We supply motors and drives to builders of small automation machines. Their vertical axes must stay put when the power fails, so we need an AC servo motor with a built-in holding brake.

1. Volume: 20,000 a year.
2. Output: 750 W. 2.39 N m continuous up to 3000 rpm, 7.17 N m peak, top speed 5000 rpm.
3. Supply from our drive: 220 V three-phase, up to 4.5 A continuous and 15 A peak; 24 V, at worst 10 % low, for the brake.
4. Rotor inertia: at least 1.5 × 10⁻⁴ kg m², to steady heavy loads.
5. Mounting: 80 mm square flange, pilot 70 h7 × 3 mm, four holes for M6 socket-head screws on a 90 mm circle, fitted from behind.
6. Shaft: 19 h6, 35 mm beyond the mounting face, M5 × 15 thread in its end, key 6 × 6 × 25 starting at the tip.
7. Room: 135 mm behind the mounting face; 45 mm from the axis on three sides, 60 mm on the fourth, where the cables leave, not counting their plugs.
8. Mass: at most 3.1 kg.
9. Shaft load: 392 N radial at the middle of the key, with 147 N axial either way. Bearing life 10,000 h at 3000 rpm.
10. Brake: holds 2.39 N m at standstill without power, also when worn.
11. Position: absolute within the turn, with turns counted while the power is off. The drive reads a 23-bit angle over RS-485. It supplies 5 V; a 3.6 V cell sits in the cable.
12. Cables: power and encoder cables unplug at the motor. Their plugs will be made to suit. Earth connects first and parts last. Contacts stay covered until the cables are fitted.
13. Environment: IP67 with the plugs fitted; 0 to 40 °C, no fan.

## Design

### What the machine puts on the shaft

The radial load acts 22.5 mm in front of the mounting face. With bearing centres 9.5 and 104.5 mm behind it, the span is 95 and the overhang 32 mm. The front bearing carries 392 × 127/95 = 524 N, the rear one 132 N. Peak torque is three times rated, so current and magnetic saturation matter as well as heat.

### Sharing 121.9 mm of length

The M6 heads need four corner channels. These limit the stator to 76 mm outside and leave about 1.3 mm of housing wall; 78 mm would leave 0.3. From the front come the bearing, a 38.5 mm stack, the brake, the rear bearing and the encoder.

| Choice | Taken | Alternative | Why it loses |
|---|---|---|---|
| Stator | Star of twelve teeth inside a yoke ring | One-piece slotted sheet | A 2.5 mm lane for a winding needle costs about 18 of the slot's 59 mm² |
| | | Twelve loose segments | Bore roundness depends on twelve joints, at an air gap of 0.5 mm |
| Brake | Between rotor and rear bearing | Behind the rear bearing | Span drops to about 65 mm, front load rises to about 590 N, and lining dust shares the encoder's room |
| Encoder | Magnetic | Optical disc | Its optical path must stay clean beside a greased bearing |

The star's 0.5 mm bridges leak some flux. That is the price of a bore punched as one circle.

### Torque from ten poles and twelve teeth

Each coil has 48 turns of 0.71 mm wire, with four coils in series a phase, in star. Copper fills 48 × 0.396 = 19 mm² of about 29.5 mm² per coil side.

- **Voltage:** taking 0.9 T in the gap, flux per pole is 0.637 × 0.9 × 0.0148 × 0.0385 = 0.33 mWb. With 192 turns a phase this gives about 37 V between leads per 1000 rpm, or 185 V at 5000 rpm, under the drive's 220 V; the winding's drop under load has still to be added.
- **Torque:** √3 × 37/104.7 = 0.61 N m/A, so 4.1 A gives 2.5 N m cold. Magnets 80 K warmer lose about 9 %, and rated torque then takes 4.3 A. The 4.5 A limit leaves about 0.1 N m for the drag of seal, bearings and iron, still to be worked out. Peak is estimated at 8 N m for 13.4 A, cold.
- **Cogging:** it repeats every 6°, so two magnet rows stand 3° apart.
- **Retention:** at 5000 rpm a 5 g magnet pulls 0.005 × 0.0213 × 524² = 29 N. Ten in a row load the 0.2 mm glass band to about 12 MPa, of the several hundred it bears.
- **Inertia:** core 0.62, magnets 0.45, shaft 0.20, lined disc 0.14 and small parts 0.08 make 1.49 × 10⁻⁴ kg m². A 7.5 mm thick balance ring adds 0.16 and clears the target. Its ten holes take balancing putty.

The yoke is only 0.02 mm tight in the housing, because the thin walls can't bear a heavy shrink fit. Aluminium outgrows steel by 0.00084 mm/K here, so the grip is gone 24 K above room temperature. Retaining compound carries the torque: 7.17/0.038 = 189 N over 9190 mm², or 0.02 MPa. How hard the hot housing pulls on the bond as it grows isn't calculated yet.

### A brake that holds without power

Six springs, 16.5 mm free and 13.2 fitted, push with 32 N each. Two friction faces at 26 mm mean radius hold 2 × 0.35 × 191 × 0.026 = 3.5 N m. The rated 2.39 N m still holds at a friction of 0.24, or 0.25 when worn.

The 48 Ω coil takes 24²/48 = 12 W. At 120 °C and 21.6 V its pull is estimated at 365 N across the new 0.2 mm gap, but only 185 N across 0.35 mm, where the springs still push 182 N. Lining wear is therefore limited to 0.15 mm. But the new gap may be 0.22 mm; worn to 0.37, the pull is about 170 N against 181, so softer springs or a stronger coil are needed before release. This brake holds; it must not stop moving loads routinely.

The disc slides on a square hub. Spacers ground in steps of 0.03 mm set the gap for each lined disc.

### Locating the shaft at one end only

A 6004 in front takes thrust both ways between shoulders and clips. A 6002 behind floats with 0.02 mm of play against a 100 N wave spring, so the shaft can grow with heat. An O-ring keeps its outer ring from creeping.

An outward pull adds to the spring: 147 + 100 = 247 N. The equivalent load is 0.56 × 524 + 1.7 × 247 = 713 N. With a rating of 9.4 kN, life is (9400/713)³ = 2290 million turns, about 12,700 h at 3000 rpm. Bending at the bearing undercut is 11.9 N m/728 mm³ = 16 MPa, and 15 at the clip groove. Even a notch factor of 4 makes that 64, against about 250 for C45 in fatigue.

### Position sensing beside a brake coil

A 6 × 2.5 mm magnet turns 1 mm from the sensor. A 1.21 mm steel shield separates it from the brake and backs the wave spring. Two latches count turns on the cable's cell. The chosen sensor resolves 21 bits, sent in the drive's 23-bit word. The two missing bits call for a finer sensor, probably dearer and on a new board; or are steps of 360 × 3600/2²¹ = 0.6 arc seconds fine enough for your machines? Release waits for your answer; until then the model still has the board for the 21-bit sensor. The board's chips aren't drawn.

### Keeping water out and phases apart

A lip seal closes the shaft and an O-ring the housing joint. Gaskets close the sockets and cover; feet on the cover stop its 2 mm gasket at 1.5 mm. Thread sealant closes the power socket's through holes.

Barriers give 8 mm of creepage between phase pins. Earth is a stud in the bare front housing, 0.8 mm taller than the other pins.

Short phase leads run over the rim of the connection board. Brake leads pass through notches in the plate and armature. Encoder leads go down a sleeved well to a keyed plug.

### Pieces at 20,000 a year

| Pieces | Material | Process and what it asks |
|---|---|---|
| Housings, end cover | Aluminium A380 | Die-cast; drafted walls, seats in the housings machined |
| Star, yoke and rotor sheets | Electrical steel M270-35A | Stamped in one die, each round the hole of the last |
| Shaft | Steel C45 | Turned, milled, ground; undercuts at the shoulders for bearings and hub |
| Balance ring, brake hub, brake body | Sintered steel | Pressed, then bores or pole face ground |
| Brake disc, shield | Steel DC01 | Stamped flat |
| Armature, brake plate | Mild steel S235 | Stamped, ground, phosphated |
| Linings | Bakelite, friction grade | Pressed and cured |
| Brake springs | Spring steel | Coiled |
| Spacers; magnet carrier | 11SMnPb30; brass C360 | Turned |
| Bobbins, encoder frame | PPS-GF40 | Moulded |
| Sockets, brake bobbin | PBT-GF30 V0 | Moulded; sockets round their contacts |
| Contacts | Brass C260 | Cold-headed, gilded |
| Socket gaskets; cover gasket | NBR | Moulded; die-cut |
| Caps; separators; boards | TPE; polyester-aramid laminate (still PET in the model); FR4 | Moulded; die-cut; etched |

Bearings, clips, seal, O-rings, magnets, wave spring, keys, screws and inner connectors are bought.

### Building from the open rear end

1. Push wound bobbins on the star, add separators and yoke, solder the connection board, pot the coil ends.
2. Drop the stator into the housing at 100 °C, then fit the front bearing and its snap ring.
3. Fit the earth stud and power socket, and solder the phase leads while the bore is empty.
4. Put brake and rear bearing on the rotor outside the motor. The pressing force then goes through the inner ring and shaft, not the balls.
5. Press in this unit, secure it with the shaft clip, plug in the brake, bolt on the rear housing, and draw the brake onto its seat with three screws.
6. Fit the encoder, its socket and the cover, then seal, key and caps.

Four cover screws give access to the encoder. The brake needs the rear housing off.

### Check against the brief

| Need | Verdict |
|---|---|
| Volume | Tooled processes suit it; cycle times not worked out, not costed |
| Torque, speed, current | To be tested; calculated 4.3 A hot at rated torque, 185 V at 5000 rpm |
| Inertia | Met: 1.65 × 10⁻⁴ kg m² against 1.5 |
| Flange and shaft | Met: pilot 70 h7 × 3, M6 on 90, shaft 19 h6 × 35, M5 × 15, key 6 × 6 × 25; but one M6 screw needs an angled or ball-end key, as the encoder socket's boss stands in its channel |
| Room | Met: 121.9 of 135 mm behind the face; 40.1 of 45 mm to the sides with label, 51.4 of 60 mm over the caps |
| Mass | Met: 2.7 kg nominal; the pieces add up to about 2.8, of 3.1 allowed |
| Shaft load and life | Met in fatigue: about 12,700 h against 10,000; grease life when hot has to be worked out |
| Brake holding | Met by calculation: 3.5 N m new, 3.3 worn, for 2.39 |
| Brake release | To be tested; 3 N of margin at the wear limit, none from a new gap of 0.22 mm; springs or coil must change first |
| Position | Absolute angle and turn count to be tested; resolution missed, 21 of 23 bits |
| Plugs, earth, covers | Met; earth leads by 0.8 mm |
| IP67 | To be tested, above all at the shaft lip and the cover's corners, where the cover bows |
| 40 °C without fan | To be tested |

Heat is the main risk. Copper loss at 4.1 A is 3 × 4.1² × 0.9 = 45 W cold, and 3 × 4.3² × 0.9 × 1.31 = 65 W with the copper 80 K warmer. The encoder board is expected near 100 °C, close to its connector's 105 °C limit. A heat balance must settle this before release.

design.py (build123d, millimetres) builds the pieces and their assembly, and ends with product, the parts list, where each made piece names the folder of its shop programs. Its other words: bodies: what moves as one, the first standing still; joins: how the copies of a body hold; joints: a tree, each at 0 in the pose drawn; after: joints that move first; flexible: thin and springy; stops: copies that meet at the end of a range; springs: their two ends; cables: drawn only; order: each copy with the way it comes from, and how far; show: about six seconds of the product at work; stands: false if it is held, hung or bolted down; mounted: what a wall, door or bench holds; yearly: how many are made in a year; spec: the ratings, loads, sizes and flows of such a product; drives: what moves each axis; tools: tool points with their payload. Part 1 of 2:

FILE: design.py
"""AC servo motor, 80 mm frame, 750 W, with holding brake and magnetic multi-turn encoder.

Motor coordinates: Z runs from the flange face to the rear, Y points up, angles count from X as seen from behind.
"""
import math
from functools import cache

from build123d import *


# Outside. The mounting face is the 80 mm servo frame: pilot 70 h7, four M6 on a 90 circle.
FRAME, LENGTH, JOINT = 80, 121.9, 74
HALF = FRAME / 2
FLANGE, FLANGE_R, EDGE = 8.1, 8, 0.3
PILOT_D, PILOT_H, LEAD_IN = 70, 3, 0.5
MOUNT_CIRCLE, MOUNT_HOLE = 90, 6.5
POCKET_IN, POCKET_OUT, POCKET_DEPTH, POCKET_DRAFT, SPOKE = 22.5, 30, 2.5, 10, 10.5
CHANNEL, CHANNEL_R, CORNER_R, FLANGE_BLEND = 26, 6.8, 2.5, 0.8
MOUNT_HEAD = 10.2  # flat seat for the head of an ISO 4762 M6
CHANNEL_FLARE, CHANNEL_DRAFT = 2, 0.5  # draft for the die's slides and fingers
BOLT_CIRCLE, BOLT_ANGLE, LUG = 83, 30, 8
BOLT_FLOOR, BOLT_WALL, BOLT_CHANNEL_R, BOLT_EDGE_R, REAR_EDGE_R = 31.3, 16.7, 4.4, 1.6, 0.8
RATING_LABEL, RATING_AT = (41, 25), (0.5, 38.5)
CAUTION_LABEL, CAUTION_AT, FILM = (16, 25), (1.7, 112.3), 0.1

# Castings, inside
STOCK, BORE_STOCK, CORE_DRAFT, BOSS_DRAFT, CAST_R = 0.4, 0.25, 0.6, 2, 1.2
FRONT_FLOOR, FRONT_BOSS_D, FRONT_BOSS_END = 3, 47.4, 19.2
RIBS, RIB_W, RIB_END = 8, 2.4, 10
SPIGOT, SPIGOT_PLAY, CHAMBER_D, CHAMBER_DRAFT = 3.5, 0.03, 70.6, 1.2
LOBE_CORE_D, LOBE_CORE_R, LOBE_CORE_DEPTH = 4.6, 42, 22  # cored holes in the lobes without a bolt
ORING_D, ORING_CORD, ORING_Z, ORING_GROOVE_D, ORING_GROOVE_W = 74, 1, 72.1, 74.4, 1.5
BRAKE_SEAT, BRAKE_PAD_D, WALL_FRONT, WALL_REAR = 98.5, 57, 99, 102.5
REAR_BOSS_D, REAR_BOSS_END, EAR_D = 38, 110.5, 7.5
CLOCK_R, CLOCK_ANGLE, CLOCK_RIB_D, CLOCK_NOTCH_D = 35, 210, 3, 4.8  # a rib that clocks the brake
COVER = (35, 37.6, -13.6, 23.5, 3)  # radius, reach of the arms, their two sides, corner radius
ENCODER_ROOM = (31.6, 34.2, -10.2, 20.1, 2)
COVER_T, COVER_PLAY, COVER_SCREW_R, COVER_BOSS_D = 2.8, 0.4, 32.6, 8.4
COVER_STOP_D, COVER_RECESS = 5.6, (50, 1)  # feet that limit the gasket's squeeze; room for the encoder's plug
GASKET_T, GASKET_SQUEEZED, GASKET_EYE_D = 2, 1.5, 9.8  # sheet of 60 Shore A, thick enough to follow the cover's bow between its screws
LEDGE = LENGTH - COVER_T - GASKET_SQUEEZED

# Tapped holes: thread, tap drill, depth of thread, depth of drill
BOLT_TAP, COVER_TAP = (4, 3.3, 9.5, 12), (3, 2.5, 7.5, 9.5)
BOARD_TAP, SOCKET_TAP = (2.5, 2.05, 7.2, 8.6), (2, 1.6, 3.7, 4.5)
TIP_TAP, CARRIER_TAP, PLATE_TAP = (5, 4.2, 15, 19), (4, 3.3, 10.5, 13.5), (2.5, 2.05, 7.2, 9)
CLEAR = {2: 2.2, 2.5: 2.7, 3: 3.4, 4: 4.5}

# Bearings (bore, outside, width, inner ring's outside), seal and circlips. The front one locates the shaft and takes the thrust both ways:
# its outer ring is tight (N7) and bonded. The rear one floats against the wave spring, and an O-ring in its bore keeps it from creeping.
FRONT_BEARING, FRONT_BEARING_Z, SEAT_TIGHT = (20, 42, 12, 27), 3.5, 0.02  # 6004 C3, sealed
REAR_BEARING, REAR_BEARING_Z, FLOAT_PLAY = (15, 32, 9, 20.4), 100, 0.02  # 6002, sealed
CREEP_CORD, CREEP_GROOVE_D, CREEP_GROOVE_W = 1.5, 34.4, 2
SEAL_D, SEAL_W, SEAL_STOP_D, RELIEF_D = 32, 5, 30, 36
SEAL_NOTCHES, SEAL_NOTCH_D, SEAL_NOTCH_R = 6, 1.4, 14.5
BORE_CLIP_D, BORE_CLIP_T, BORE_CLIP_B, BORE_GROOVE_W = 43.2, 1.5, 2.3, 1.6  # snap ring SB 42; the lip behind it is 3.5 x the groove's depth
SHAFT_CLIP_D, SHAFT_CLIP_T, SHAFT_GROOVE_W = 19, 1.2, 1.3  # DIN 471 20 x 1.2
FRONT_BEARING_END = FRONT_BEARING_Z + FRONT_BEARING[2]
REAR_BEARING_END = REAR_BEARING_Z + REAR_BEARING[2]
CREEP_Z = REAR_BEARING_Z + REAR_BEARING[2] / 2
WAVE_D, WAVE_BORE, WAVE_T, WAVE_TURNS, WAVES = 31.4, 26.4, 0.4, 2, 3  # nested turns: 68 N/mm, 100 N and 950 MPa as fitted

# Stator: 12 slots, 48 turns of 0.71 a coil, four coils a phase in star: 37 V per 1000 rpm, 1.8 ohm between leads,
# 2.5 N m at 4.1 A and 8 N m at 13.4 A, cold
SLOTS, SHEET, SHEETS, STACK_Z, TOOTH_ANGLE = 12, 0.35, 110, 20, 15
STATOR_D, STATOR_BORE, BRIDGE = 76, 47, 0.5
SHRINK = 0.02  # the fit centres and the bond holds; the webs under the channels bear 35 MPa, and 85 at -20 C, against a yield of 160
TOOTH_W, TOOTH_ROOT, TOOTH_TIP, YOKE_FLAT = 5.4, 24.6, 34.5, 33.9
BOBBIN_WALL, BOBBIN_END, BOBBIN_CROWN, BOBBIN_PLAY, STACK_PLAY, SLOT_GAP = 0.8, 6.6, 1.35, 0.1, 0.2, 0.3
WIRE, COIL_END_R, SEPARATOR = 0.71, 29, (8, 51.5, 0.25)
RING_BOARD_D, RING_BOARD_BORE, RING_BOARD_T, TERMINAL_R = 68, 47.6, 1.6, 32
TERMINAL_ANGLES = {"U": 52.5, "V": 82.5, "W": 127.5}
POTTING_D, POTTING_BORE, POTTING_SKIN = 70.4, 48.8, 0.8
STACK = SHEETS * SHEET
STACK_END = STACK_Z + STACK
RING_BOARD_Z = STACK_END + BOBBIN_END
HALF_SLOT = 180 / SLOTS

# Rotor: 10 poles in two rows, 3 degrees apart against cogging; air gap 0.5
POLES, SKEW, CORE_D, MAGNET_T, MAGNET_EDGE = 10, 3, 39.4, 3, 2.4
POLE_RIB_W, POLE_RIB_H, GLUE, BOND_LINE, BAND_T = 0.8, 0.7, 0.03, 0.1, 0.2
BALANCE_D, BALANCE_T, BALANCE_HOLE, BALANCE_R = 44, 7.5, 3.5, 17.5
ROW = STACK / 2

# Shaft: 19 h6 x 35 with a DIN 6885 key 6 x 6 x 25
SHAFT_D, SHAFT_OUT, SHAFT_END, TIP_SINK = 19, 35, 109.3, 6.5
KEY_W, KEY_L, KEYWAY_DEPTH, KEY_HOLE_AT, KEY_ANGLE = 6, 25, 3.5, 8.5, 64
COLLAR_D, CORE_SEAT_D, NECK_D, HUB_SEAT_D, TAIL_D = 25, 23, 20, 18, 17.4
NECK_Z, HUB_Z, TAIL_Z, UNDERCUT = 66.7, 68.2, 78.7, (1.1, 0.25)
TIGHT, BEARING_TIGHT = 0.03, 0.01  # ground seats; those of the bearings are k5
SPLINE_W, SPLINE_FLOOR, HUB_KEY_W, HUB_KEY_L, HUB_KEY_DEPTH = 4, 10.1, 4, 8, 2.5
SHAFT_STEPS = [  # diameter, and where it ends
    (SHAFT_D, -PILOT_H), (FRONT_BEARING[0] + BEARING_TIGHT, FRONT_BEARING_END), (COLLAR_D, STACK_Z), (CORE_SEAT_D + TIGHT, NECK_Z),
    (NECK_D, HUB_Z), (HUB_SEAT_D + TIGHT, TAIL_Z), (TAIL_D, REAR_BEARING_Z), (REAR_BEARING[0] + BEARING_TIGHT, SHAFT_END)]

# Brake: 6 springs of 32 N on two faces of 26 mm radius hold 3.5 N m at a friction of 0.35, and the rated 2.39 down to 0.24.
# The coil, 24 V and 12 W, pulls 365 N across the new gap and 185 N across 0.35, at 120 C and 10 % under voltage: the linings may wear 0.15.
BRAKE_D, BRAKE_BORE, BRAKE_L, BRAKE_PILOT, BRAKE_GAP = 68, 19, 16.5, (31.9, 1), 0.2
WINDOW_IN, WINDOW_OUT, WINDOW_DEPTH, COIL_SINK = 18, 29, 12, 0.5
LEAD_ANGLE, LEAD_SLOT, LEAD_NOTCH = 102, 5.8, (32.3, 4.4)  # slot for the coil's header; floor and width of the notch for its leads
BRAKE_HEADER, BRAKE_PLUG = (5, 5.6, 6), (1.6, 4, 5)  # height, width and length
SPRINGS, SPRING_R, SPRING_HOLE, SPRING_DEPTH = 6, 13.75, 4.4, 13
SPRING_D, SPRING_WIRE, SPRING_COILS, SPRING_FREE = 4.2, 0.8, 11, 16.5
ARMATURE_T, PLATE_T, PLATE_BORE = 3.2, 2.5, 42
DISC_D, DISC_T, LINING_BORE, LINING_T = 57, 1.52, 47, 1.24
HUB_FLATS, HUB_CORNER_R, HUB_L, HUB_PLAY = 24, 4, 9.5, 0.12  # it ends 0.9 before the armature; tolerances and wear take 0.6 at worst
SPACER_D, SPACER_BORE, SPACER_R, SPACER_ANGLE, GUIDE_PLAY = 4.8, 2.7, 31.5, 30, 0.3
BRAKE_SCREW_R, BRAKE_SCREW_ANGLE = 24.5, 45
POLE_FACE = BRAKE_SEAT - BRAKE_L
ARMATURE_Z = POLE_FACE - BRAKE_GAP - ARMATURE_T
DISC_Z = ARMATURE_Z - LINING_T - DISC_T
SPACER_Z = DISC_Z - LINING_T
SPACER_L = POLE_FACE - SPACER_Z
PLATE_Z = SPACER_Z - PLATE_T
BRAKE_COIL_L = WINDOW_DEPTH - COIL_SINK

# Encoder: the magnet turns 1 mm in front of the sensor
CARRIER_FLATS, CARRIER_L, CARRIER_PILOT, CARRIER_STUD, DIPOLE = 11.112, 3.5, (6, 2), 9, (6, 2.5)
BOARD_D, BOARD_T, BOARD_SCREW_R, BOARD_SCREW_ANGLE = 49, 1.2, 20.5, 105
SHIELD_T, SHIELD_BORE, POST_D, POST_H, POST_PILOT = 1.21, 15, 6.4, 3.3, (4.5, 2)
FRAME_BORE, FRAME_T, CLAW_T, CLAW_W = 36, 1.4, 1.3, 5
HEADER, HEADER_R, HEADER_ANGLE, PLUG = (9, 5.3, 3.2), 17, 55, (8, 2, 2.9)  # Molex Pico-Clasp, 7 ways, on the board's rear
POST_Z = REAR_BOSS_END + SHIELD_T
BOARD_Z = POST_Z + POST_H

# Sockets and caps: length, width, height or corner radius; z from the top face of the housing
POWER_AT, POWER_BASE, POWER_SHROUD, POWER_EAR = (0, 63), (27.5, 18, 5), (15.6, 11.6, 9.3), 3.2
POWER_SCREWS, POWER_NUTS, POWER_FLOOR = (23.2, 13.7), 22.4, (4.2, 5.4)  # floor: the height of the contacts' collars, and its top
POWER_ARCH = (4.2, 2.3, 0.6)  # radii and height of the arch on the shroud's front, flattened to lie under the cap
POWER_WINDOW, POWER_WINDOW_AT, POWER_GASKET = (10.6, 8.6, 2), (1.9, 0), (17.6, 12.6, 2.6)
NOSE_PLAY, NOSE_L, SKIRT_L, SKIRT_WALL = 0.1, 1, 2.7, 0.8  # the socket's nose locates it and lines the window
POWER_PITCH, PHASE_ROW, BRAKE_ROW = 3.6, -1.9, 2.6
POWER_PINS = {"U": (1.5 * POWER_PITCH, PHASE_ROW), "V": (POWER_PITCH / 2, PHASE_ROW), "W": (-POWER_PITCH / 2, PHASE_ROW),
              "0 V": (POWER_PITCH / 2, BRAKE_ROW), "24 V": (-POWER_PITCH / 2, BRAKE_ROW)}
BARRIER_T, BARRIER_H = 0.9, 2.8  # each pin stands in a cell: 8 of creepage between phases and to earth, 8.9 to the brake's pins
EARTH_PIN, EARTH_LEADS_BY = (-1.5 * POWER_PITCH, PHASE_ROW), 0.8  # earth makes first and breaks last
EARTH_STUD, EARTH_HEX, LOCK_WASHER = (2, 3), (3, 1.3), (3.9, 2.2, 0.5)  # thread and length; flats and height; washer pressed flat
PHASE_LEAD, BRAKE_LEAD, SIGNAL_LEAD = 1.4, 1.1, 0.7  # over the insulation
SEMS_WASHERS = ((4.3, 0.3), (3.9, 0.5))  # plain and spring washer under the power socket's screws
POWER_CAP = ((28, 18.4, 2), (19.6, 15.4), (17.4, 13.6, 5.3), (12.5, 7.5, 6.4))  # brim, foot, shoulder, crown
SIGNAL_AT, SIGNAL_BASE, SIGNAL_SHROUD, SIGNAL_EAR = (21, 110.5), (21, 12, 2.6), (9.4, 6.8, 7.4), 2
SIGNAL_SCREWS, SIGNAL_FLOOR = 16.6, (2.7, 3.6)
PLUG_SCREWS = (SIGNAL_SCREWS, 8)  # the encoder cable's plug, turned either way, is held by M2 screws that pass the socket into the housing
SIGNAL_WINDOW, SIGNAL_GASKET, SIGNAL_WELL = (8, 4.6, 1.7), (11, 7.6, 2.2), 17
SLEEVE_WALL, SLEEVE_TOP, SLEEVE_L = 0.3, 0.5, 9
SIGNAL_PINS = [(2.7, 1), (1.8, -1), (0.9, 1), (0, -1), (-0.9, 1), (-1.8, -1), (-2.7, 1)]
SIGNAL_CAP = ((21, 12, 2.4), (12.4, 9.6), (10.8, 8.2, 5.8), (7, 4.5, 6.8))
# Contacts: pin (diameter, length), collar (diameter, height), crimp barrel (diameter, bore, length)
POWER_CONTACT, SIGNAL_CONTACT = ((1.2, 3.8), (2.1, 0.5), (1.8, 1, 3.2)), ((0.8, 3.7), (1.3, 0.3), (1.1, 0.5, 1.8))
SHROUD_WALL, SOCKET_R, MOULD_DRAFT, HEAD_ROOM, ARCH, INSERT = 1, 2, 1, 2.3, 1.2, (3, 3)
CAP_R, CAP_RECESS = 0.7, (3.7, 0.5)  # the caps' shoulders; room for the screw heads
SEAL_SECTION, SEAL_GROOVE, GRIP = (1, 1.2), (1.5, 0.95), 0.15


def polar(r, angle):
    return r * math.cos(math.radians(angle)), r * math.sin(math.radians(angle))


def around(r, count, first=0):
    return [polar(r, first + k * 360 / count) for k in range(count)]


def slope(angle):
    return math.tan(math.radians(angle))


def level(z):
    return Plane.XY.offset(z)


def top_face(x, z):
    """On the top of the housing, z pointing up and y toward the flange."""
    return Plane((x, HALF, z), x_dir=(1, 0, 0), z_dir=(0, 1, 0))


def corners(length, width):
    return [(i * length / 2, j * width / 2) for i, j in ((1, 1), (-1, 1), (-1, -1), (1, -1))]


BOLTS = around(BOLT_CIRCLE / 2, 4, BOLT_ANGLE)
LOBE_CORES = around(LOBE_CORE_R, 4, 90 - BOLT_ANGLE - 1)
MOUNTS = around(MOUNT_CIRCLE / 2, 4, 45)
COVER_SCREWS = around(COVER_SCREW_R, 4)
BRAKE_SCREWS = around(BRAKE_SCREW_R, 3, BRAKE_SCREW_ANGLE)
BOARD_SCREWS = around(BOARD_SCREW_R, 3, BOARD_SCREW_ANGLE)
SPACERS = around(SPACER_R, 3, SPACER_ANGLE)
SPRING_SEATS = around(SPRING_R, SPRINGS)
BALANCE_HOLES = around(BALANCE_R, POLES)
CLOCK = polar(CLOCK_R, CLOCK_ANGLE)
TEETH = [TOOTH_ANGLE + k * 360 / SLOTS for k in range(SLOTS)]
COIL_ENDS = [tooth + side * HALF_SLOT / 2 for tooth in TEETH for side in (-1, 1)]
SIGNAL_SCREW_SPOTS = [(SIGNAL_SCREWS / 2, 0), (-SIGNAL_SCREWS / 2, 0)]
PLUG_SCREW_SPOTS = corners(*PLUG_SCREWS)
POWER_NUT_SPOTS = [(POWER_NUTS / 2, 0), (-POWER_NUTS / 2, 0)]


# Sketches that several pieces share

def half_section(*points):
    """A polygon of (radius, z), to be revolved about Z."""
    with BuildSketch(Plane.XZ) as sketch:
        Polygon(*points, align=None)
    return sketch.sketch


def ring(d, bore=0, z=0, at=((0, 0),)):
    with BuildSketch(level(z)) as sketch:
        with Locations(*at):
            Circle(d / 2)
            if bore:
                Circle(bore / 2, mode=Mode.SUBTRACT)
    return sketch.sketch


def pad(length, width, r, plane, at=((0, 0),)):
    with BuildSketch(plane) as sketch:
        with Locations(*at):
            RectangleRounded(length, width, r)
    return sketch.sketch


def loop(size, width, z=0):
    """A band of that width along a rounded rectangle."""
    length, across, r = size
    with BuildSketch(level(z)) as sketch:
        RectangleRounded(length + width, across + width, r + width / 2)
        RectangleRounded(length - width, across - width, r - width / 2, mode=Mode.SUBTRACT)
    return sketch.sketch


def channels(x, y, r, z):
    """Four corner channels whose flared walls would meet at (x, y)."""
    far = 20
    lean = far * slope(CHANNEL_FLARE)
    with BuildSketch() as one:
        Polygon((x, y), (x + far, y - lean), (x + far, y + far), (x - lean, y + far), align=None)
        fillet(one.vertices().sort_by_distance((x, y, 0))[0], r)
    with BuildSketch(level(z)) as sketch:
        with PolarLocations(0, 4):
            add(one.sketch)
    return sketch.sketch


def clover(size, z, grow=0, bosses=0):
    """A circle with four arms that follow the lobes of the rear housing, less the bosses of the cover screws."""
    r, reach, left, right, corner = size
    with BuildSketch() as arm:
        with Locations(((left + right) / 2, (reach + grow) / 2)):
            RectangleRounded(right - left + 2 * grow, reach + grow, corner + grow)
    with BuildSketch(level(z)) as sketch:
        Circle(r + grow)
        with PolarLocations(0, 4):
            add(arm.sketch)
        if bosses:
            with Locations(*COVER_SCREWS):
                Circle(bosses / 2, mode=Mode.SUBTRACT)
    return sketch.sketch


def brake_outline(bore, z=0):
    with BuildSketch(level(z)) as sketch:
        Circle(BRAKE_D / 2)
        Circle(bore / 2, mode=Mode.SUBTRACT)
        with Locations(CLOCK):
            Circle(CLOCK_NOTCH_D / 2, mode=Mode.SUBTRACT)
    return sketch.sketch


def lead_notch():
    """In armature and plate: it keeps the brake's leads 3.8 off the disc."""
    floor, width = LEAD_NOTCH
    with BuildSketch() as sketch:
        with PolarLocations(floor + width / 2, 1, LEAD_ANGLE):
            RectangleRounded(width, width, 1)
    return sketch.sketch


def tapped(tap):
    """A blind tapped hole with its drill point, from z = 0 down."""
    thread, drill, thread_depth, depth = tap
    with BuildPart() as hole:
        revolve(half_section((0, 0), (thread / 2, 0), (thread / 2, -thread_depth), (drill / 2, -thread_depth), (drill / 2, -depth),
                             (0, -depth - drill / 2 * slope(20))), Axis.Z)
    return hole.part


def lengthwise(part):
    return [e for e in part.edges() if abs((e @ 1 - e @ 0).Z) > 30]


# Housings

def pilot_pockets():
    """The floors of the four pockets."""
    lean = POCKET_DEPTH * slope(POCKET_DRAFT)
    with BuildSketch(level(POCKET_DEPTH - PILOT_H)) as sketch:
        Circle(POCKET_OUT - lean)
        Circle(POCKET_IN + lean, mode=Mode.SUBTRACT)
        Rectangle(FRAME, SPOKE + 2 * lean, rotation=45, mode=Mode.SUBTRACT)
        Rectangle(FRAME, SPOKE + 2 * lean, rotation=-45, mode=Mode.SUBTRACT)
        fillet(sketch.vertices(), 0.7)
    return sketch.sketch


@cache
def front_casting():
    """The front housing as it leaves the die, with stock on the faces and in the bores."""
    end = JOINT + BORE_STOCK
    with BuildPart() as room:
        extrude(ring(STATOR_D - 2 * BORE_STOCK, z=end), FRONT_FLOOR - end, taper=CORE_DRAFT)
        extrude(ring(FRONT_BOSS_D, z=FRONT_BOSS_END), FRONT_FLOOR - FRONT_BOSS_END, taper=-BOSS_DRAFT, mode=Mode.SUBTRACT)
        fillet(room.edges().group_by(Axis.Z)[0], CAST_R)
        with BuildSketch(level(RIB_END)):
            with PolarLocations(30, RIBS):
                Rectangle(15, RIB_W)
        extrude(amount=FRONT_FLOOR - RIB_END - 1, taper=-2 * BOSS_DRAFT, mode=Mode.SUBTRACT)
    with BuildPart() as pockets:
        extrude(pilot_pockets(), -POCKET_DEPTH, taper=-POCKET_DRAFT)
        fillet(pockets.edges().group_by(Axis.Z)[-1], 0.5)
    with BuildPart() as casting:
        with BuildSketch(level(FLANGE)):
            Rectangle(FRAME, FRAME)
        extrude(amount=end - FLANGE)
        extrude(channels(CHANNEL, CHANNEL, CHANNEL_R, end), FLANGE - end, taper=CHANNEL_DRAFT, mode=Mode.SUBTRACT)
        fillet([e for e in lengthwise(casting) if max(abs(e.center().X), abs(e.center().Y)) > HALF - 0.1], CORNER_R)
        body = casting.faces().sort_by(Axis.Z)[0]
        extrude(ring(2 * FRAME, z=-STOCK), STOCK + FLANGE)
        fillet([e for e in casting.edges() if abs(e.center().Z - FLANGE) < 0.01 and body.distance_to(e) < 0.01], FLANGE_BLEND)
        extrude(pad(FRAME, FRAME, FLANGE_R, level(-STOCK)), STOCK + end, mode=Mode.INTERSECT)
        extrude(ring(MOUNT_HEAD, z=FLANGE, at=MOUNTS), FLANGE_BLEND, taper=-2 * BOSS_DRAFT, mode=Mode.SUBTRACT)
        extrude(ring(PILOT_D + 2 * BORE_STOCK, z=-PILOT_H), PILOT_H - STOCK, taper=-2 * BOSS_DRAFT)
        add(pockets.part, mode=Mode.SUBTRACT)
        add(room.part, mode=Mode.SUBTRACT)
        seal, stop, seat = (d / 2 - BORE_STOCK for d in (SEAL_D, SEAL_STOP_D, FRONT_BEARING[1]))
        seal_end, seat_end = SEAL_W - PILOT_H - BORE_STOCK, FRONT_BEARING_Z + BORE_STOCK
        revolve(half_section((0, -PILOT_H), (seal, -PILOT_H), (seal - 0.35, seal_end), (stop - 0.25, seal_end), (stop, seat_end),
                             (seat - 0.65, seat_end), (seat, FRONT_BOSS_END), (0, FRONT_BOSS_END)), Axis.Z, mode=Mode.SUBTRACT)
        extrude(ring(MOUNT_HOLE - 2 * BORE_STOCK, z=-STOCK, at=MOUNTS), STOCK + FLANGE, taper=3.5, mode=Mode.SUBTRACT)
    return casting.part


def make_front_housing():
    pilot, seal, seat, bore = PILOT_D / 2, SEAL_D / 2, (FRONT_BEARING[1] - SEAT_TIGHT) / 2, STATOR_D / 2
    with BuildPart() as part:
        add(front_casting())
        revolve(half_section((pilot - 2 * LEAD_IN, -PILOT_H - LEAD_IN), (pilot, LEAD_IN - PILOT_H), (pilot, 0), (FRAME, 0), (FRAME, -PILOT_H - LEAD_IN)),
                Axis.Z, mode=Mode.SUBTRACT)
        seal_end, relief = SEAL_W - PILOT_H, FRONT_BEARING_Z - LEAD_IN
        revolve(half_section(  # seats of the seal and the bearing
            (0, -PILOT_H), (seal + EDGE, -PILOT_H), (seal, EDGE - PILOT_H), (seal, seal_end), (SEAL_STOP_D / 2, seal_end), (SEAL_STOP_D / 2, relief),
            (RELIEF_D / 2, relief), (RELIEF_D / 2, FRONT_BEARING_Z), (seat, FRONT_BEARING_Z), (seat, FRONT_BOSS_END - EDGE),
            (seat + EDGE, FRONT_BOSS_END), (0, FRONT_BOSS_END)), Axis.Z, mode=Mode.SUBTRACT)
        extrude(ring(BORE_CLIP_D, z=FRONT_BEARING_END), BORE_GROOVE_W, mode=Mode.SUBTRACT)
        revolve(half_section(  # stator bore and joint face
            (0, STACK_Z), (bore, STACK_Z), (bore, JOINT - 2 * EDGE), (bore + EDGE, JOINT), (FRAME, JOINT), (FRAME, JOINT + 1), (0, JOINT + 1)),
            Axis.Z, mode=Mode.SUBTRACT)
        extrude(ring(MOUNT_HOLE, at=MOUNTS), FLANGE, mode=Mode.SUBTRACT)
        face = part.faces().filter_by(Plane.XY).filter_by_position(Axis.Z, -0.01, 0.01)[0]
        chamfer([e for e in face.edges() if math.hypot((e @ 0.5).X, (e @ 0.5).Y) > pilot + 1], EDGE)
        with Locations(*[(x, y, JOINT) for x, y in BOLTS]):
            add(tapped(BOLT_TAP), mode=Mode.SUBTRACT)
        extrude(pad(*POWER_WINDOW, top_face(*POWER_AT), [POWER_WINDOW_AT]), -5, mode=Mode.SUBTRACT)
        with BuildSketch(top_face(*POWER_AT)):
            with Locations(*corners(*POWER_SCREWS), EARTH_PIN):
                Circle(SOCKET_TAP[0] / 2)
        extrude(amount=-6, mode=Mode.SUBTRACT)
    return part.part


@cache
def rear_casting():
    """The rear housing as it leaves the die."""
    face, nose, step = JOINT - STOCK, JOINT - SPIGOT - BORE_STOCK, JOINT + LUG
    with BuildSketch() as section:
        Rectangle(FRAME, FRAME)
        add(channels(CHANNEL, CHANNEL, CHANNEL_R, 0), mode=Mode.SUBTRACT)
        fillet([v for v in section.vertices() if max(abs(v.X), abs(v.Y)) > HALF - 0.1], CORNER_R)
    with BuildPart() as brake_room:
        extrude(ring(CHAMBER_D, z=nose), WALL_FRONT - nose, taper=CHAMBER_DRAFT)
        fillet(brake_room.edges().group_by(Axis.Z)[-1], CAST_R)
        extrude(ring(BRAKE_PAD_D, z=BRAKE_SEAT - BORE_STOCK), 1, taper=-15, mode=Mode.SUBTRACT)
        extrude(ring(CLOCK_RIB_D, z=nose, at=[CLOCK]), WALL_FRONT - nose, taper=-CHAMBER_DRAFT, mode=Mode.SUBTRACT)
    with BuildPart() as encoder_room:
        extrude(clover(ENCODER_ROOM, LEDGE), WALL_REAR - LEDGE, taper=1.5)
        extrude(ring(COVER_BOSS_D, z=LEDGE, at=COVER_SCREWS), WALL_REAR - LEDGE, taper=-1.5, mode=Mode.SUBTRACT)
        top = REAR_BOSS_END + BORE_STOCK
        extrude(ring(REAR_BOSS_D, z=top), WALL_REAR - top, taper=-BOSS_DRAFT, mode=Mode.SUBTRACT)
        extrude(ring(EAR_D, z=top, at=BOARD_SCREWS), WALL_REAR - top, taper=-BOSS_DRAFT, mode=Mode.SUBTRACT)
        extrude(clover(COVER, LEDGE, COVER_PLAY / 2), LENGTH - LEDGE, taper=-3)
    with BuildPart() as socket_boss:  # its outer side runs flush into the floor of the bolt's channel
        extrude(pad(*SIGNAL_BASE[:2], SOCKET_R, top_face(*SIGNAL_AT)), BOLT_WALL + BOLT_CHANNEL_R - HALF, taper=-1.5)
        split(bisect_by=Plane((SIGNAL_AT[0] + SIGNAL_BASE[0] / 2 - 0.1, HALF, 0), z_dir=(*polar(1, -1.5), 0)), keep=Keep.BOTTOM)
    with BuildPart() as casting:
        extrude(level(step) * section.sketch, LENGTH - step)
        extrude(channels(BOLT_FLOOR, BOLT_WALL, BOLT_CHANNEL_R, LENGTH), step - LENGTH, taper=CHANNEL_DRAFT, mode=Mode.SUBTRACT)
        for point in ((HALF, BOLT_WALL), (BOLT_FLOOR, CHANNEL)):
            spots = around(math.hypot(*point), 4, math.degrees(math.atan2(point[1], point[0])))
            fillet([min(lengthwise(casting), key=lambda e: math.dist((e.center().X, e.center().Y), p)) for p in spots], BOLT_EDGE_R)
        fillet(casting.edges().group_by(Axis.Z)[-1], REAR_EDGE_R)
        extrude(level(face) * section.sketch, step - face)
        add(socket_boss.part)
        extrude(ring(STATOR_D + 2 * BORE_STOCK, z=nose), face - nose, taper=-1.5 * BOSS_DRAFT)
        add([brake_room.part, encoder_room.part], mode=Mode.SUBTRACT)
        extrude(ring(LOBE_CORE_D, z=face, at=LOBE_CORES), LOBE_CORE_DEPTH, taper=BOSS_DRAFT, mode=Mode.SUBTRACT)
        extrude(pad(*SIGNAL_WINDOW, top_face(*SIGNAL_AT)), -SIGNAL_WELL, taper=BOSS_DRAFT, mode=Mode.SUBTRACT)
        extrude(ring(REAR_BEARING[1] - 2 * BORE_STOCK, z=BRAKE_SEAT - 1), LEDGE - BRAKE_SEAT, taper=2.5, mode=Mode.SUBTRACT)
    return casting.part


def make_rear_housing():
    spigot, seat, nose = (STATOR_D - SPIGOT_PLAY) / 2, (REAR_BEARING[1] + FLOAT_PLAY) / 2, JOINT - SPIGOT
    with BuildPart() as part:
        add(rear_casting())
        revolve(half_section(  # spigot and joint face
            (0, nose), (spigot - EDGE, nose), (spigot, nose + EDGE), (spigot, JOINT), (FRAME, JOINT), (FRAME, nose - 1), (0, nose - 1)),
            Axis.Z, mode=Mode.SUBTRACT)
        extrude(ring(STATOR_D + 1, ORING_GROOVE_D, ORING_Z), ORING_GROOVE_W / 2, both=True, mode=Mode.SUBTRACT)
        revolve(half_section(  # faces for brake and shield, and the bearing's bore between them
            (0, BRAKE_SEAT - 1), (BRAKE_PAD_D / 2 + EDGE, BRAKE_SEAT - 1), (BRAKE_PAD_D / 2 + EDGE, BRAKE_SEAT), (seat + EDGE, BRAKE_SEAT),
            (seat, BRAKE_SEAT + EDGE), (seat, REAR_BOSS_END - EDGE), (seat + EDGE, REAR_BOSS_END), (BOARD_D / 2 + 1, REAR_BOSS_END),
            (BOARD_D / 2 + 1, REAR_BOSS_END + 1), (0, REAR_BOSS_END + 1)), Axis.Z, mode=Mode.SUBTRACT)
        extrude(ring(CREEP_GROOVE_D, z=CREEP_Z), CREEP_GROOVE_W / 2, both=True, mode=Mode.SUBTRACT)
        extrude(ring(CLEAR[4], z=JOINT, at=BOLTS), LUG, mode=Mode.SUBTRACT)
        extrude(ring(CLEAR[4], z=BRAKE_SEAT, at=BRAKE_SCREWS), WALL_REAR - BRAKE_SEAT, mode=Mode.SUBTRACT)
        extrude(ring(POST_PILOT[0] + 0.1, z=REAR_BOSS_END, at=BOARD_SCREWS), -1, mode=Mode.SUBTRACT)
        with Locations(*[(x, y, REAR_BOSS_END) for x, y in BOARD_SCREWS]):
            add(tapped(BOARD_TAP), mode=Mode.SUBTRACT)
        with Locations(*[(x, y, LEDGE) for x, y in COVER_SCREWS]):
            add(tapped(COVER_TAP), mode=Mode.SUBTRACT)
        with Locations(*[top_face(*SIGNAL_AT).location * Pos(*p) for p in SIGNAL_SCREW_SPOTS + PLUG_SCREW_SPOTS]):
            add(tapped(SOCKET_TAP), mode=Mode.SUBTRACT)
    return part.part


SINK_D = 6.9  # takes an ISO 10642 M3 head


def make_end_cover():
    with BuildPart() as part:
        extrude(clover(COVER, 0, -COVER_PLAY / 2), COVER_T, taper=3)
        extrude(ring(COVER_STOP_D, at=COVER_SCREWS), -GASKET_SQUEEZED, taper=3)
        extrude(ring(COVER_RECESS[0]), COVER_RECESS[1], taper=30, mode=Mode.SUBTRACT)
        with Locations(*[(x, y, COVER_T) for x, y in COVER_SCREWS]):
            CounterSinkHole(CLEAR[3] / 2, SINK_D / 2, counter_sink_angle=90)
    return part.part


def make_cover_gasket():
    with BuildPart() as part:
        extrude(clover(COVER, 0, -COVER_PLAY / 2), GASKET_T)
        extrude(clover(ENCODER_ROOM, 0, bosses=GASKET_EYE_D), GASKET_T, mode=Mode.SUBTRACT)
        extrude(ring(COVER_STOP_D + 0.2, at=COVER_SCREWS), GASKET_T, mode=Mode.SUBTRACT)
    return part.part


# Stator

def turned_copies(points, count):
    """The points, repeated evenly about the origin."""
    return [polar(math.hypot(x, y), math.degrees(math.atan2(y, x)) + k * 360 / count) for k in range(count) for x, y in points]


def make_star_lamination():  # twelve teeth joined by thin bridges
    w = TOOTH_W / 2
    tooth = [(TOOTH_ROOT, -w), (TOOTH_TIP, -w), (TOOTH_TIP, w), (TOOTH_ROOT, w), polar(STATOR_BORE / 2 + BRIDGE, HALF_SLOT)]
    with BuildPart() as part:
        with BuildSketch():
            Polygon(*turned_copies(tooth, SLOTS), align=None)
            Circle(STATOR_BORE / 2, mode=Mode.SUBTRACT)
        extrude(amount=SHEET)
    return part.part


def make_yoke_lamination():
    w, tip = TOOTH_W / 2 + GLUE, TOOTH_TIP + GLUE
    seat = [(YOKE_FLAT, -w), (tip, -w), (tip, w), (YOKE_FLAT, w), (YOKE_FLAT, YOKE_FLAT * slope(HALF_SLOT))]
    with BuildPart() as part:
        with BuildSketch():
            Circle((STATOR_D + SHRINK) / 2)
            Polygon(*turned_copies(seat, SLOTS), align=None, mode=Mode.SUBTRACT)
        extrude(amount=SHEET)
    return part.part


BOBBIN_IN, BOBBIN_OUT = TOOTH_ROOT, YOKE_FLAT - BOBBIN_PLAY
FLANGE_TAPER = 0.12  # draft of a bobbin's flange
COIL_IN, COIL_OUT = BOBBIN_IN + BOBBIN_WALL + FLANGE_TAPER, BOBBIN_OUT - BOBBIN_WALL - FLANGE_TAPER
BOBBIN_W = TOOTH_W + 2 * (BOBBIN_PLAY + BOBBIN_WALL + FLANGE_TAPER / 2)


def half_width(x):
    """What a tooth's sector leaves for bobbin and coil at that distance from the axis."""
    return x * slope(HALF_SLOT) - SLOT_GAP / 2


def bobbin_core():
    w, h = BOBBIN_W / 2, STACK / 2 + BOBBIN_CROWN
    with BuildSketch(Plane.YZ.offset(BOBBIN_IN)) as sketch:
        Polygon((w, 0.2 - h), (w, h - 0.2), (0, h), (-w, h - 0.2), (-w, 0.2 - h), (0, -h), align=None)
        fillet([v for v in sketch.vertices() if abs(v.X) > 1], BOBBIN_WALL)
    return sketch.sketch


@cache
def make_bobbin():  # the tooth runs along X
    with BuildPart() as part:
        for face, inner, middle in ((BOBBIN_IN, BOBBIN_IN + BOBBIN_WALL, COIL_IN), (BOBBIN_OUT, BOBBIN_OUT - BOBBIN_WALL, COIL_OUT)):
            w = half_width(min(face, inner))
            with BuildSketch():
                Polygon((face, -w), (inner, -w), (middle, 0), (inner, w), (face, w), align=None)
            extrude(amount=STACK / 2 + BOBBIN_END, both=True)
        extrude(bobbin_core(), BOBBIN_OUT - BOBBIN_IN, dir=(1, 0, 0))
        with BuildSketch(Plane.YZ.offset(BOBBIN_OUT)):
            Rectangle(TOOTH_W + 2 * BOBBIN_PLAY, STACK + 2 * STACK_PLAY)
        extrude(amount=BOBBIN_IN - BOBBIN_OUT, taper=-0.5, mode=Mode.SUBTRACT)
    return part.part


@cache
def make_coil():  # the winding's outline and its two ends
    with BuildPart() as part:
        for x in (COIL_IN, COIL_OUT):
            build = half_width(x) - BOBBIN_W / 2
            with BuildSketch(Plane.YZ.offset(x)):
                RectangleRounded(2 * half_width(x), STACK + 2 * (BOBBIN_CROWN + build), build + BOBBIN_WALL)
        loft()
        ends = [polar(COIL_END_R, side * HALF_SLOT / 2) for side in (-1, 1)]
        extrude(ring(WIRE, z=STACK / 2 + BOBBIN_CROWN, at=ends), BOBBIN_END - BOBBIN_CROWN + RING_BOARD_T + 0.2)
        extrude(bobbin_core(), BOBBIN_OUT - BOBBIN_IN, dir=(1, 0, 0), mode=Mode.SUBTRACT)
    return part.part


@cache
def make_separator():
    with BuildPart() as part:
        extrude(pad(*SEPARATOR[:2], 0.5, Plane.XY), SEPARATOR[2])
    return part.part


TOOTH_PLACES = [Pos(0, 0, STACK_Z + ROW) * Rot(0, 0, a) for a in TEETH]
SLOT_PLACES = [p * Rot(0, 0, HALF_SLOT) * Pos((BOBBIN_IN + BOBBIN_OUT) / 2 + 1, SEPARATOR[2] / 2, 0) * Rot(90, 0, 0) for p in TOOTH_PLACES]


def potting(z, height):
    """Resin round the coil ends."""
    with BuildPart() as part:  # the resin that also fills the slots isn't drawn
        extrude(ring(POTTING_D, POTTING_BORE, z), height)
        with Locations(*TOOTH_PLACES):
            add([make_bobbin(), make_coil()], mode=Mode.SUBTRACT)
        with Locations(*SLOT_PLACES):
            add(make_separator(), mode=Mode.SUBTRACT)
    return part.solids().sort_by(SortBy.VOLUME)[-1]


def make_front_potting():
    return potting(STACK_Z, -BOBBIN_END - POTTING_SKIN)


def make_rear_potting():
    return potting(STACK_END, BOBBIN_END)


COIL_END_HOLE, TERMINAL_HOLE = 0.9, 1.2


def make_connection_board():
    with BuildPart() as part:
        extrude(ring(RING_BOARD_D, RING_BOARD_BORE), RING_BOARD_T)
        extrude(ring(COIL_END_HOLE, at=[polar(COIL_END_R, a) for a in COIL_ENDS]), RING_BOARD_T, mode=Mode.SUBTRACT)
        extrude(ring(TERMINAL_HOLE, at=[polar(TERMINAL_R, a) for a in TERMINAL_ANGLES.values()]), RING_BOARD_T, mode=Mode.SUBTRACT)
    return part.part


# Rotor; all keyways face +Y

def shaft_profile():
    """(radius, z) from the tip to the rear end, with a lead-in on each step."""
    points, start, before = [], -SHAFT_OUT, 0
    for (d, end), (after, _) in zip(SHAFT_STEPS, SHAFT_STEPS[1:] + [(0, 0)]):
        r, lead = d / 2, LEAD_IN if start == -SHAFT_OUT else EDGE
        points += [(r - lead, start), (r, start + 2 * lead)] if d > before else [(r, start)]
        points += [(r, end - 2 * EDGE), (r - EDGE, end)] if d > after and d != COLLAR_D else [(r, end)]
        start, before = end, d
    return points


UNDERCUTS = [(FRONT_BEARING[0], FRONT_BEARING_END - UNDERCUT[0]), (HUB_SEAT_D, HUB_Z), (REAR_BEARING[0], REAR_BEARING_Z)]
HUB_KEY_Z = HUB_Z + HUB_L / 2 + LEAD_IN
KEYWAYS = [  # width, floor, from, to
    (KEY_W, SHAFT_D / 2 - KEYWAY_DEPTH, -SHAFT_OUT - KEY_W, KEY_L - SHAFT_OUT),
    (SPLINE_W, SPLINE_FLOOR, STACK_Z - SPLINE_W / 2, NECK_Z + SPLINE_W / 2),  # for the tabs of the rotor sheets
    (HUB_KEY_W, HUB_SEAT_D / 2 - HUB_KEY_DEPTH, HUB_KEY_Z - HUB_KEY_L / 2, HUB_KEY_Z + HUB_KEY_L / 2)]


def make_shaft():
    with BuildPart() as part:
        revolve(half_section((0, -SHAFT_OUT), *shaft_profile(), (0, SHAFT_END)), Axis.Z)
        extrude(ring(COLLAR_D, SHAFT_CLIP_D, FRONT_BEARING_Z), -SHAFT_GROOVE_W, mode=Mode.SUBTRACT)
        for d, z in UNDERCUTS:
            extrude(ring(COLLAR_D, d - 2 * UNDERCUT[1], z), UNDERCUT[0], mode=Mode.SUBTRACT)
        for width, floor, start, end in KEYWAYS:
            with BuildSketch(Plane.ZX.offset(floor)):
                with Locations(((start + end) / 2, 0)):
                    SlotOverall(end - start, width)
            extrude(amount=KEY_W, mode=Mode.SUBTRACT)
        with Locations(Pos(0, 0, -SHAFT_OUT) * Rot(180, 0, 0)):
            add(tapped(TIP_TAP), mode=Mode.SUBTRACT)
        revolve(half_section((0, -SHAFT_OUT), (TIP_SINK / 2, -SHAFT_OUT), (0, TIP_SINK / 2 - SHAFT_OUT)), Axis.Z, mode=Mode.SUBTRACT)
        with Locations((0, 0, SHAFT_END)):
            add(tapped(CARRIER_TAP), mode=Mode.SUBTRACT)
        r, depth = CARRIER_PILOT[0] / 2, CARRIER_PILOT[1] + LEAD_IN
        revolve(half_section((0, SHAFT_END), (r + EDGE, SHAFT_END), (r, SHAFT_END - EDGE), (r, SHAFT_END - depth), (0, SHAFT_END - depth)),
                Axis.Z, mode=Mode.SUBTRACT)
    return part.part


def make_key():  # DIN 6885, one end square, with a jacking thread
    with BuildPart() as part:
        with BuildSketch(Plane.ZX):
            with Locations((KEY_L / 2, 0)):
                SlotOverall(KEY_L, KEY_W)
            Rectangle(KEY_W, KEY_W, align=(Align.MIN, Align.CENTER))
        extrude(amount=KEY_W)
        chamfer(part.edges().group_by(Axis.Y)[-1] + part.edges().group_by(Axis.Y)[0], EDGE)
        with Locations(Pos(0, KEY_W, KEY_HOLE_AT) * Rot(-90, 0, 0)):
            CounterSinkHole(1.5, 1.9, counter_sink_angle=90)
    return part.part


def make_hub_key():  # DIN 6885 A
    with BuildPart() as part:
        with BuildSketch(Plane.ZX):
            SlotOverall(HUB_KEY_L, HUB_KEY_W)
        extrude(amount=HUB_KEY_W)
    return part.part


POLE_ANGLE = 90 + SKEW / 2  # the second row's sheets are turned over, which doubles this offset from the tab


def core_outline(grow=0):
    """The rotor core with the ribs that space its magnets."""
    with BuildSketch() as sketch:
        Circle(CORE_D / 2 + grow)
        with PolarLocations(CORE_D / 2, POLES, POLE_ANGLE + 180 / POLES):
            Rectangle(2 * (POLE_RIB_H + grow), POLE_RIB_W + 2 * grow)
    return sketch.sketch


def make_rotor_lamination():
    with BuildPart() as part:
        with BuildSketch():
            add(core_outline())
            Circle((CORE_SEAT_D + TIGHT) / 2 + GLUE, mode=Mode.SUBTRACT)
            with Locations((0, SPLINE_FLOOR + 0.2)):
                Rectangle(SPLINE_W - 2 * GLUE, 2, align=(Align.CENTER, Align.MIN))
        extrude(amount=SHEET)
    return part.part


def make_magnet_adhesive():  # the bond line under one row of magnets
    with BuildPart() as part:
        extrude(core_outline(BOND_LINE), ROW)
        extrude(core_outline(), ROW, mode=Mode.SUBTRACT)
    return part.part


def make_magnet():  # crowned
    r = CORE_D / 2 + BOND_LINE
    foot, edge = (polar(q, 180 / POLES - math.degrees((POLE_RIB_W / 2 + BOND_LINE) / q)) for q in (r, r + MAGNET_EDGE))
    with BuildPart() as part:
        with BuildSketch():
            with BuildLine():
                ThreePointArc(foot, (r, 0), (foot[0], -foot[1]))
                Line((foot[0], -foot[1]), (edge[0], -edge[1]))
                ThreePointArc((edge[0], -edge[1]), (r + MAGNET_T, 0), edge)
                Line(edge, foot)
            make_face()
        extrude(amount=ROW / 2 - GLUE, both=True)
    return part.part


def tube(d, bore, length):
    with BuildPart() as part:
        extrude(ring(d, bore), length)
    return part.part


def make_magnet_band():
    bore = CORE_D + 2 * (BOND_LINE + MAGNET_T)
    return tube(bore + 2 * BAND_T, bore, STACK)


def make_balance_ring():  # clamps the sheets; its holes take the balancing putty
    with BuildPart() as part:
        extrude(ring(BALANCE_D, CORE_SEAT_D), BALANCE_T)
        extrude(ring(BALANCE_HOLE, at=BALANCE_HOLES), BALANCE_T, mode=Mode.SUBTRACT)
        extrude(ring(CORE_SEAT_D + 2 * EDGE), 2 * EDGE, taper=45, mode=Mode.SUBTRACT)
    return part.part


# Brake

def coil_window():
    with BuildSketch() as sketch:
        Circle(WINDOW_OUT)
        with PolarLocations(BRAKE_D / 4 + 1, 1, LEAD_ANGLE):
            Rectangle(BRAKE_D / 2, LEAD_SLOT)
        Circle(WINDOW_IN, mode=Mode.SUBTRACT)
    return sketch.sketch


@cache
def brake_blank():
    """The magnet body as it is pressed; the pole face lies at z = 0."""
    with BuildPart() as part:
        extrude(brake_outline(BRAKE_BORE), BRAKE_L)
        extrude(ring(BRAKE_PILOT[0], z=BRAKE_L), BRAKE_PILOT[1], taper=8)
        extrude(ring(BRAKE_BORE, z=BRAKE_L), BRAKE_PILOT[1], mode=Mode.SUBTRACT)
        extrude(coil_window(), WINDOW_DEPTH, mode=Mode.SUBTRACT)
    return part.part


def make_brake_body():
    with BuildPart() as part:
        add(brake_blank())
        extrude(ring(SPRING_HOLE, at=SPRING_SEATS), SPRING_DEPTH, mode=Mode.SUBTRACT)
        extrude(ring(4, at=BRAKE_SCREWS), BRAKE_L, mode=Mode.SUBTRACT)
        with Locations(*[Pos(*p) * Rot(180, 0, 0) for p in SPACERS]):
            add(tapped(PLATE_TAP), mode=Mode.SUBTRACT)
    return part.part


SPOOL_WALL, SPOOL_PLAY = 0.9, 0.15
BRAKE_COIL_BORE = WINDOW_IN + SPOOL_PLAY + SPOOL_WALL + FLANGE_TAPER


def make_brake_bobbin():
    bore, rim, root = WINDOW_IN + SPOOL_PLAY, WINDOW_OUT - SPOOL_PLAY, SPOOL_WALL + FLANGE_TAPER
    with BuildPart() as part:
        revolve(half_section((bore, 0), (rim, 0), (rim, SPOOL_WALL), (BRAKE_COIL_BORE, root), (BRAKE_COIL_BORE, BRAKE_COIL_L - root),
                             (rim, BRAKE_COIL_L - SPOOL_WALL), (rim, BRAKE_COIL_L), (bore + FLANGE_TAPER, BRAKE_COIL_L)), Axis.Z)
    return part.part


def make_brake_coil():
    root = SPOOL_WALL + FLANGE_TAPER
    with BuildPart() as part:
        extrude(ring(2 * (WINDOW_OUT - 2 * SPOOL_PLAY), 2 * BRAKE_COIL_BORE, root), BRAKE_COIL_L - 2 * root)
    return part.part


def make_brake_potting():
    return tube(2 * WINDOW_OUT, 2 * WINDOW_IN, COIL_SINK - 0.2)


def make_brake_spring():
    return tube(SPRING_D, SPRING_D - 2 * SPRING_WIRE, SPRING_DEPTH + BRAKE_GAP)


def make_armature():  # its notches slide on the spacers
    with BuildPart() as part:
        extrude(brake_outline(BRAKE_BORE), ARMATURE_T)
        with BuildSketch():
            add(lead_notch())
            with PolarLocations(SPACER_R + SPACER_D / 2, 3, SPACER_ANGLE):
                SlotCenterToCenter(SPACER_D, SPACER_D + GUIDE_PLAY)
        extrude(amount=ARMATURE_T, mode=Mode.SUBTRACT)
    return part.part

def make_brake_plate():
    with BuildPart() as part:
        extrude(brake_outline(PLATE_BORE), PLATE_T)
        extrude(lead_notch(), PLATE_T, mode=Mode.SUBTRACT)
        extrude(ring(SPACER_BORE, at=SPACERS), PLATE_T, mode=Mode.SUBTRACT)
    return part.part


def make_spacer():  # ground in steps of 0.03 and picked to suit the lined disc, which sets the gap to 0.2 +- 0.02
    return tube(SPACER_D, SPACER_BORE, SPACER_L)


def hub_square(grow):
    with BuildSketch() as sketch:
        RectangleRounded(HUB_FLATS + grow, HUB_FLATS + grow, HUB_CORNER_R + grow / 2, rotation=45)
    return sketch.sketch


def make_brake_disc():
    with BuildPart() as part:
        extrude(ring(DISC_D), DISC_T)
        extrude(hub_square(HUB_PLAY), DISC_T, mode=Mode.SUBTRACT)
    return part.part


def make_lining():
    return tube(DISC_D, LINING_BORE, LINING_T)


def hub_bore(d):
    with BuildSketch() as sketch:
        Circle(d / 2)
        Rectangle(HUB_KEY_W + GLUE, HUB_SEAT_D / 2 - HUB_KEY_DEPTH + HUB_KEY_W + EDGE, align=(Align.CENTER, Align.MIN))
    return sketch.sketch


def make_brake_hub():  # its lead-in, at z = 0, catches the disc wherever the spacers let it lie
    with BuildPart() as part:
        extrude(level(LEAD_IN) * hub_square(0), HUB_L - LEAD_IN)
        extrude(level(LEAD_IN) * hub_square(0), -LEAD_IN, taper=45)
        extrude(hub_bore(HUB_SEAT_D), HUB_L, mode=Mode.SUBTRACT)
        extrude(ring(HUB_SEAT_D + 2 * EDGE, z=HUB_L), -2 * EDGE, taper=45, mode=Mode.SUBTRACT)
    return part.part


def make_brake_plug():  # pushed in toward -X; its leads leave toward -Z, and a rib on one side keys it
    height, width, length = BRAKE_PLUG
    with BuildPart() as part:
        with Locations((BRAKE_HEADER[0], 0, -BRAKE_HEADER[2])):
            Box(*BRAKE_PLUG, align=(Align.MAX, Align.CENTER, Align.MIN))
            with Locations((0, width / 2, length / 2)):
                Box(height, 0.8, 1, align=(Align.MAX, Align.CENTER, Align.CENTER))
    return part.part


def make_brake_header():  # the coil's two ends are soldered to its tails, at x = 0
    with BuildPart() as part:
        Box(*BRAKE_HEADER, align=(Align.MIN, Align.CENTER, Align.MAX))
        add(make_brake_plug(), mode=Mode.SUBTRACT)
    return part.part


# Encoder

CARRIER_NECK, CARRIER_PLAY = (3, 1.5), 0.03  # thread relief (diameter, length) and play of the pilot


def make_magnet_carrier():
    pilot, depth, stud, neck = (CARRIER_PILOT[0] - CARRIER_PLAY) / 2, CARRIER_PILOT[1], CARRIER_TAP[0] / 2, CARRIER_NECK[0] / 2
    with BuildPart() as part:
        with BuildSketch():
            RegularPolygon(CARRIER_FLATS / 2, 6, major_radius=False)
        extrude(amount=CARRIER_L)
        revolve(half_section((0, 0), (pilot, 0), (pilot, EDGE - depth), (pilot - EDGE, -depth), (neck, -depth), (neck, -depth - CARRIER_NECK[1]),
                             (stud, -depth - CARRIER_NECK[1]), (stud, LEAD_IN - CARRIER_STUD), (stud - LEAD_IN, -CARRIER_STUD), (0, -CARRIER_STUD)), Axis.Z)
        extrude(ring(DIPOLE[0] + 2 * GLUE, z=CARRIER_L), -DIPOLE[1], mode=Mode.SUBTRACT)
    return part.part


def make_shield():  # keeps the brake's field off the sensor, and backs the wave spring
    with BuildPart() as part:
        extrude(ring(BOARD_D, SHIELD_BORE), SHIELD_T)
        extrude(ring(POST_PILOT[0] + 0.1, at=BOARD_SCREWS), SHIELD_T, mode=Mode.SUBTRACT)
    return part.part


def make_encoder_frame():  # its pilots centre the shield, its claws the board
    with BuildPart() as part:
        with BuildSketch():
            with PolarLocations(BOARD_D / 2 - 1, 3, BOARD_SCREW_ANGLE):
                Rectangle(2 * (1 + CLAW_T), CLAW_W)
        extrude(amount=POST_H + BOARD_T, taper=MOULD_DRAFT)
        extrude(ring(BOARD_D + 0.1, z=POST_H), BOARD_T, mode=Mode.SUBTRACT)
        extrude(ring(BOARD_D - 3, FRAME_BORE), FRAME_T)
        extrude(ring(POST_D, at=BOARD_SCREWS), POST_H, taper=MOULD_DRAFT)
        extrude(ring(POST_PILOT[0], at=BOARD_SCREWS), -POST_PILOT[1], taper=MOULD_DRAFT)
        extrude(ring(CLEAR[2.5], z=-POST_PILOT[1], at=BOARD_SCREWS), POST_H + POST_PILOT[1], mode=Mode.SUBTRACT)
    return part.part


BOARD_HOLES = [(x, -y) for x, y in BOARD_SCREWS]  # the board lies with its chips toward the magnet


def make_encoder_board():
    with BuildPart() as part:
        extrude(ring(BOARD_D), BOARD_T)
        extrude(ring(CLEAR[2.5], at=BOARD_HOLES), BOARD_T, mode=Mode.SUBTRACT)
    return part.part


def make_header():  # its mouth faces +Y
    with BuildPart() as part:
        Box(*HEADER, align=(Align.CENTER, Align.CENTER, Align.MIN))
        with Locations((0, HEADER[1] / 2, HEADER[2] / 2)):
            Box(PLUG[0] - 0.5, 6, PLUG[2] - 0.8, mode=Mode.SUBTRACT)
    return part.part


def make_plug():
    with BuildPart() as part:
        with Locations((0, HEADER[1] / 2, HEADER[2] / 2)):
            Box(*PLUG, align=(Align.CENTER, Align.MIN, Align.CENTER))
            Box(PLUG[0] - 0.5, 3, PLUG[2] - 0.8, align=(Align.CENTER, Align.MAX, Align.CENTER))
    return part.part


# Sockets

def contact_places(pins, floor):
    return [Pos(*pin, floor[0]) for pin in pins]


def barrel_end(floor, size):
    _, (_, collar_height), (_, _, barrel_length) = size
    return floor[0] - collar_height / 2 - barrel_length


def crimped(pin, floor, size, lead_d, end):
    """A contact with the end of its lead, down to z = end: as it stands in the socket's mould."""
    with BuildPart() as part:
        with Locations(*contact_places([pin], floor)):
            add(contact(size))
        extrude(ring(size[2][1], z=floor[0], at=[pin]), barrel_end(floor, size) - floor[0])
        extrude(ring(lead_d, z=barrel_end(floor, size), at=[pin]), end - barrel_end(floor, size))
    return part.part


def power_harness():
    return [crimped(pin, POWER_FLOOR, POWER_CONTACT, PHASE_LEAD if pin[1] == PHASE_ROW else BRAKE_LEAD, -NOSE_L) for pin in POWER_PINS.values()]


def signal_harness():
    return [crimped(pin, SIGNAL_FLOOR, SIGNAL_CONTACT, SIGNAL_LEAD, 0) for pin in SIGNAL_PINS]


def socket(base, shroud, floor, gasket):
    """Base and shroud of either socket. It is moulded round the crimps and the leads' insulation, so no bare metal shows on its underside."""
    with BuildPart() as part:
        extrude(pad(*base[:2], SOCKET_R, Plane.XY), base[2], taper=MOULD_DRAFT)
        extrude(pad(*shroud[:2], 1.7, level(base[2])), shroud[2] - base[2], taper=MOULD_DRAFT)
        mouth = pad(shroud[0] - 2 * SHROUD_WALL, shroud[1] - 2 * SHROUD_WALL, 0.7, level(shroud[2]))
        extrude(mouth, floor[1] - shroud[2], taper=MOULD_DRAFT, mode=Mode.SUBTRACT)
        extrude(loop(gasket, SEAL_GROOVE[0]), SEAL_GROOVE[1], mode=Mode.SUBTRACT)
    return part.part


def head_pockets(spots, z):
    """Room for the screw heads, open to the nearest edges."""
    with BuildSketch(level(z)) as sketch:
        for x, y in spots:
            with Locations((x + math.copysign(1.5, x), y + math.copysign(1.5, y) * bool(y))):
                RectangleRounded(2 * HEAD_ROOM + 3, 2 * HEAD_ROOM + 3 * bool(y), HEAD_ROOM - 0.1)
    return sketch.sketch


def arch(r, inner, z):
    """A half ring that stands on z, inside the front wall of the power socket's shroud."""
    with BuildSketch(Plane((0, (POWER_SHROUD[1] - SHROUD_WALL) / 2, z), x_dir=(-1, 0, 0), z_dir=(0, 1, 0))) as sketch:
        Circle(r)
        if inner:
            Circle(inner, mode=Mode.SUBTRACT)
        Rectangle(2 * r, r, align=(Align.CENTER, Align.MAX), mode=Mode.SUBTRACT)
    return sketch.sketch
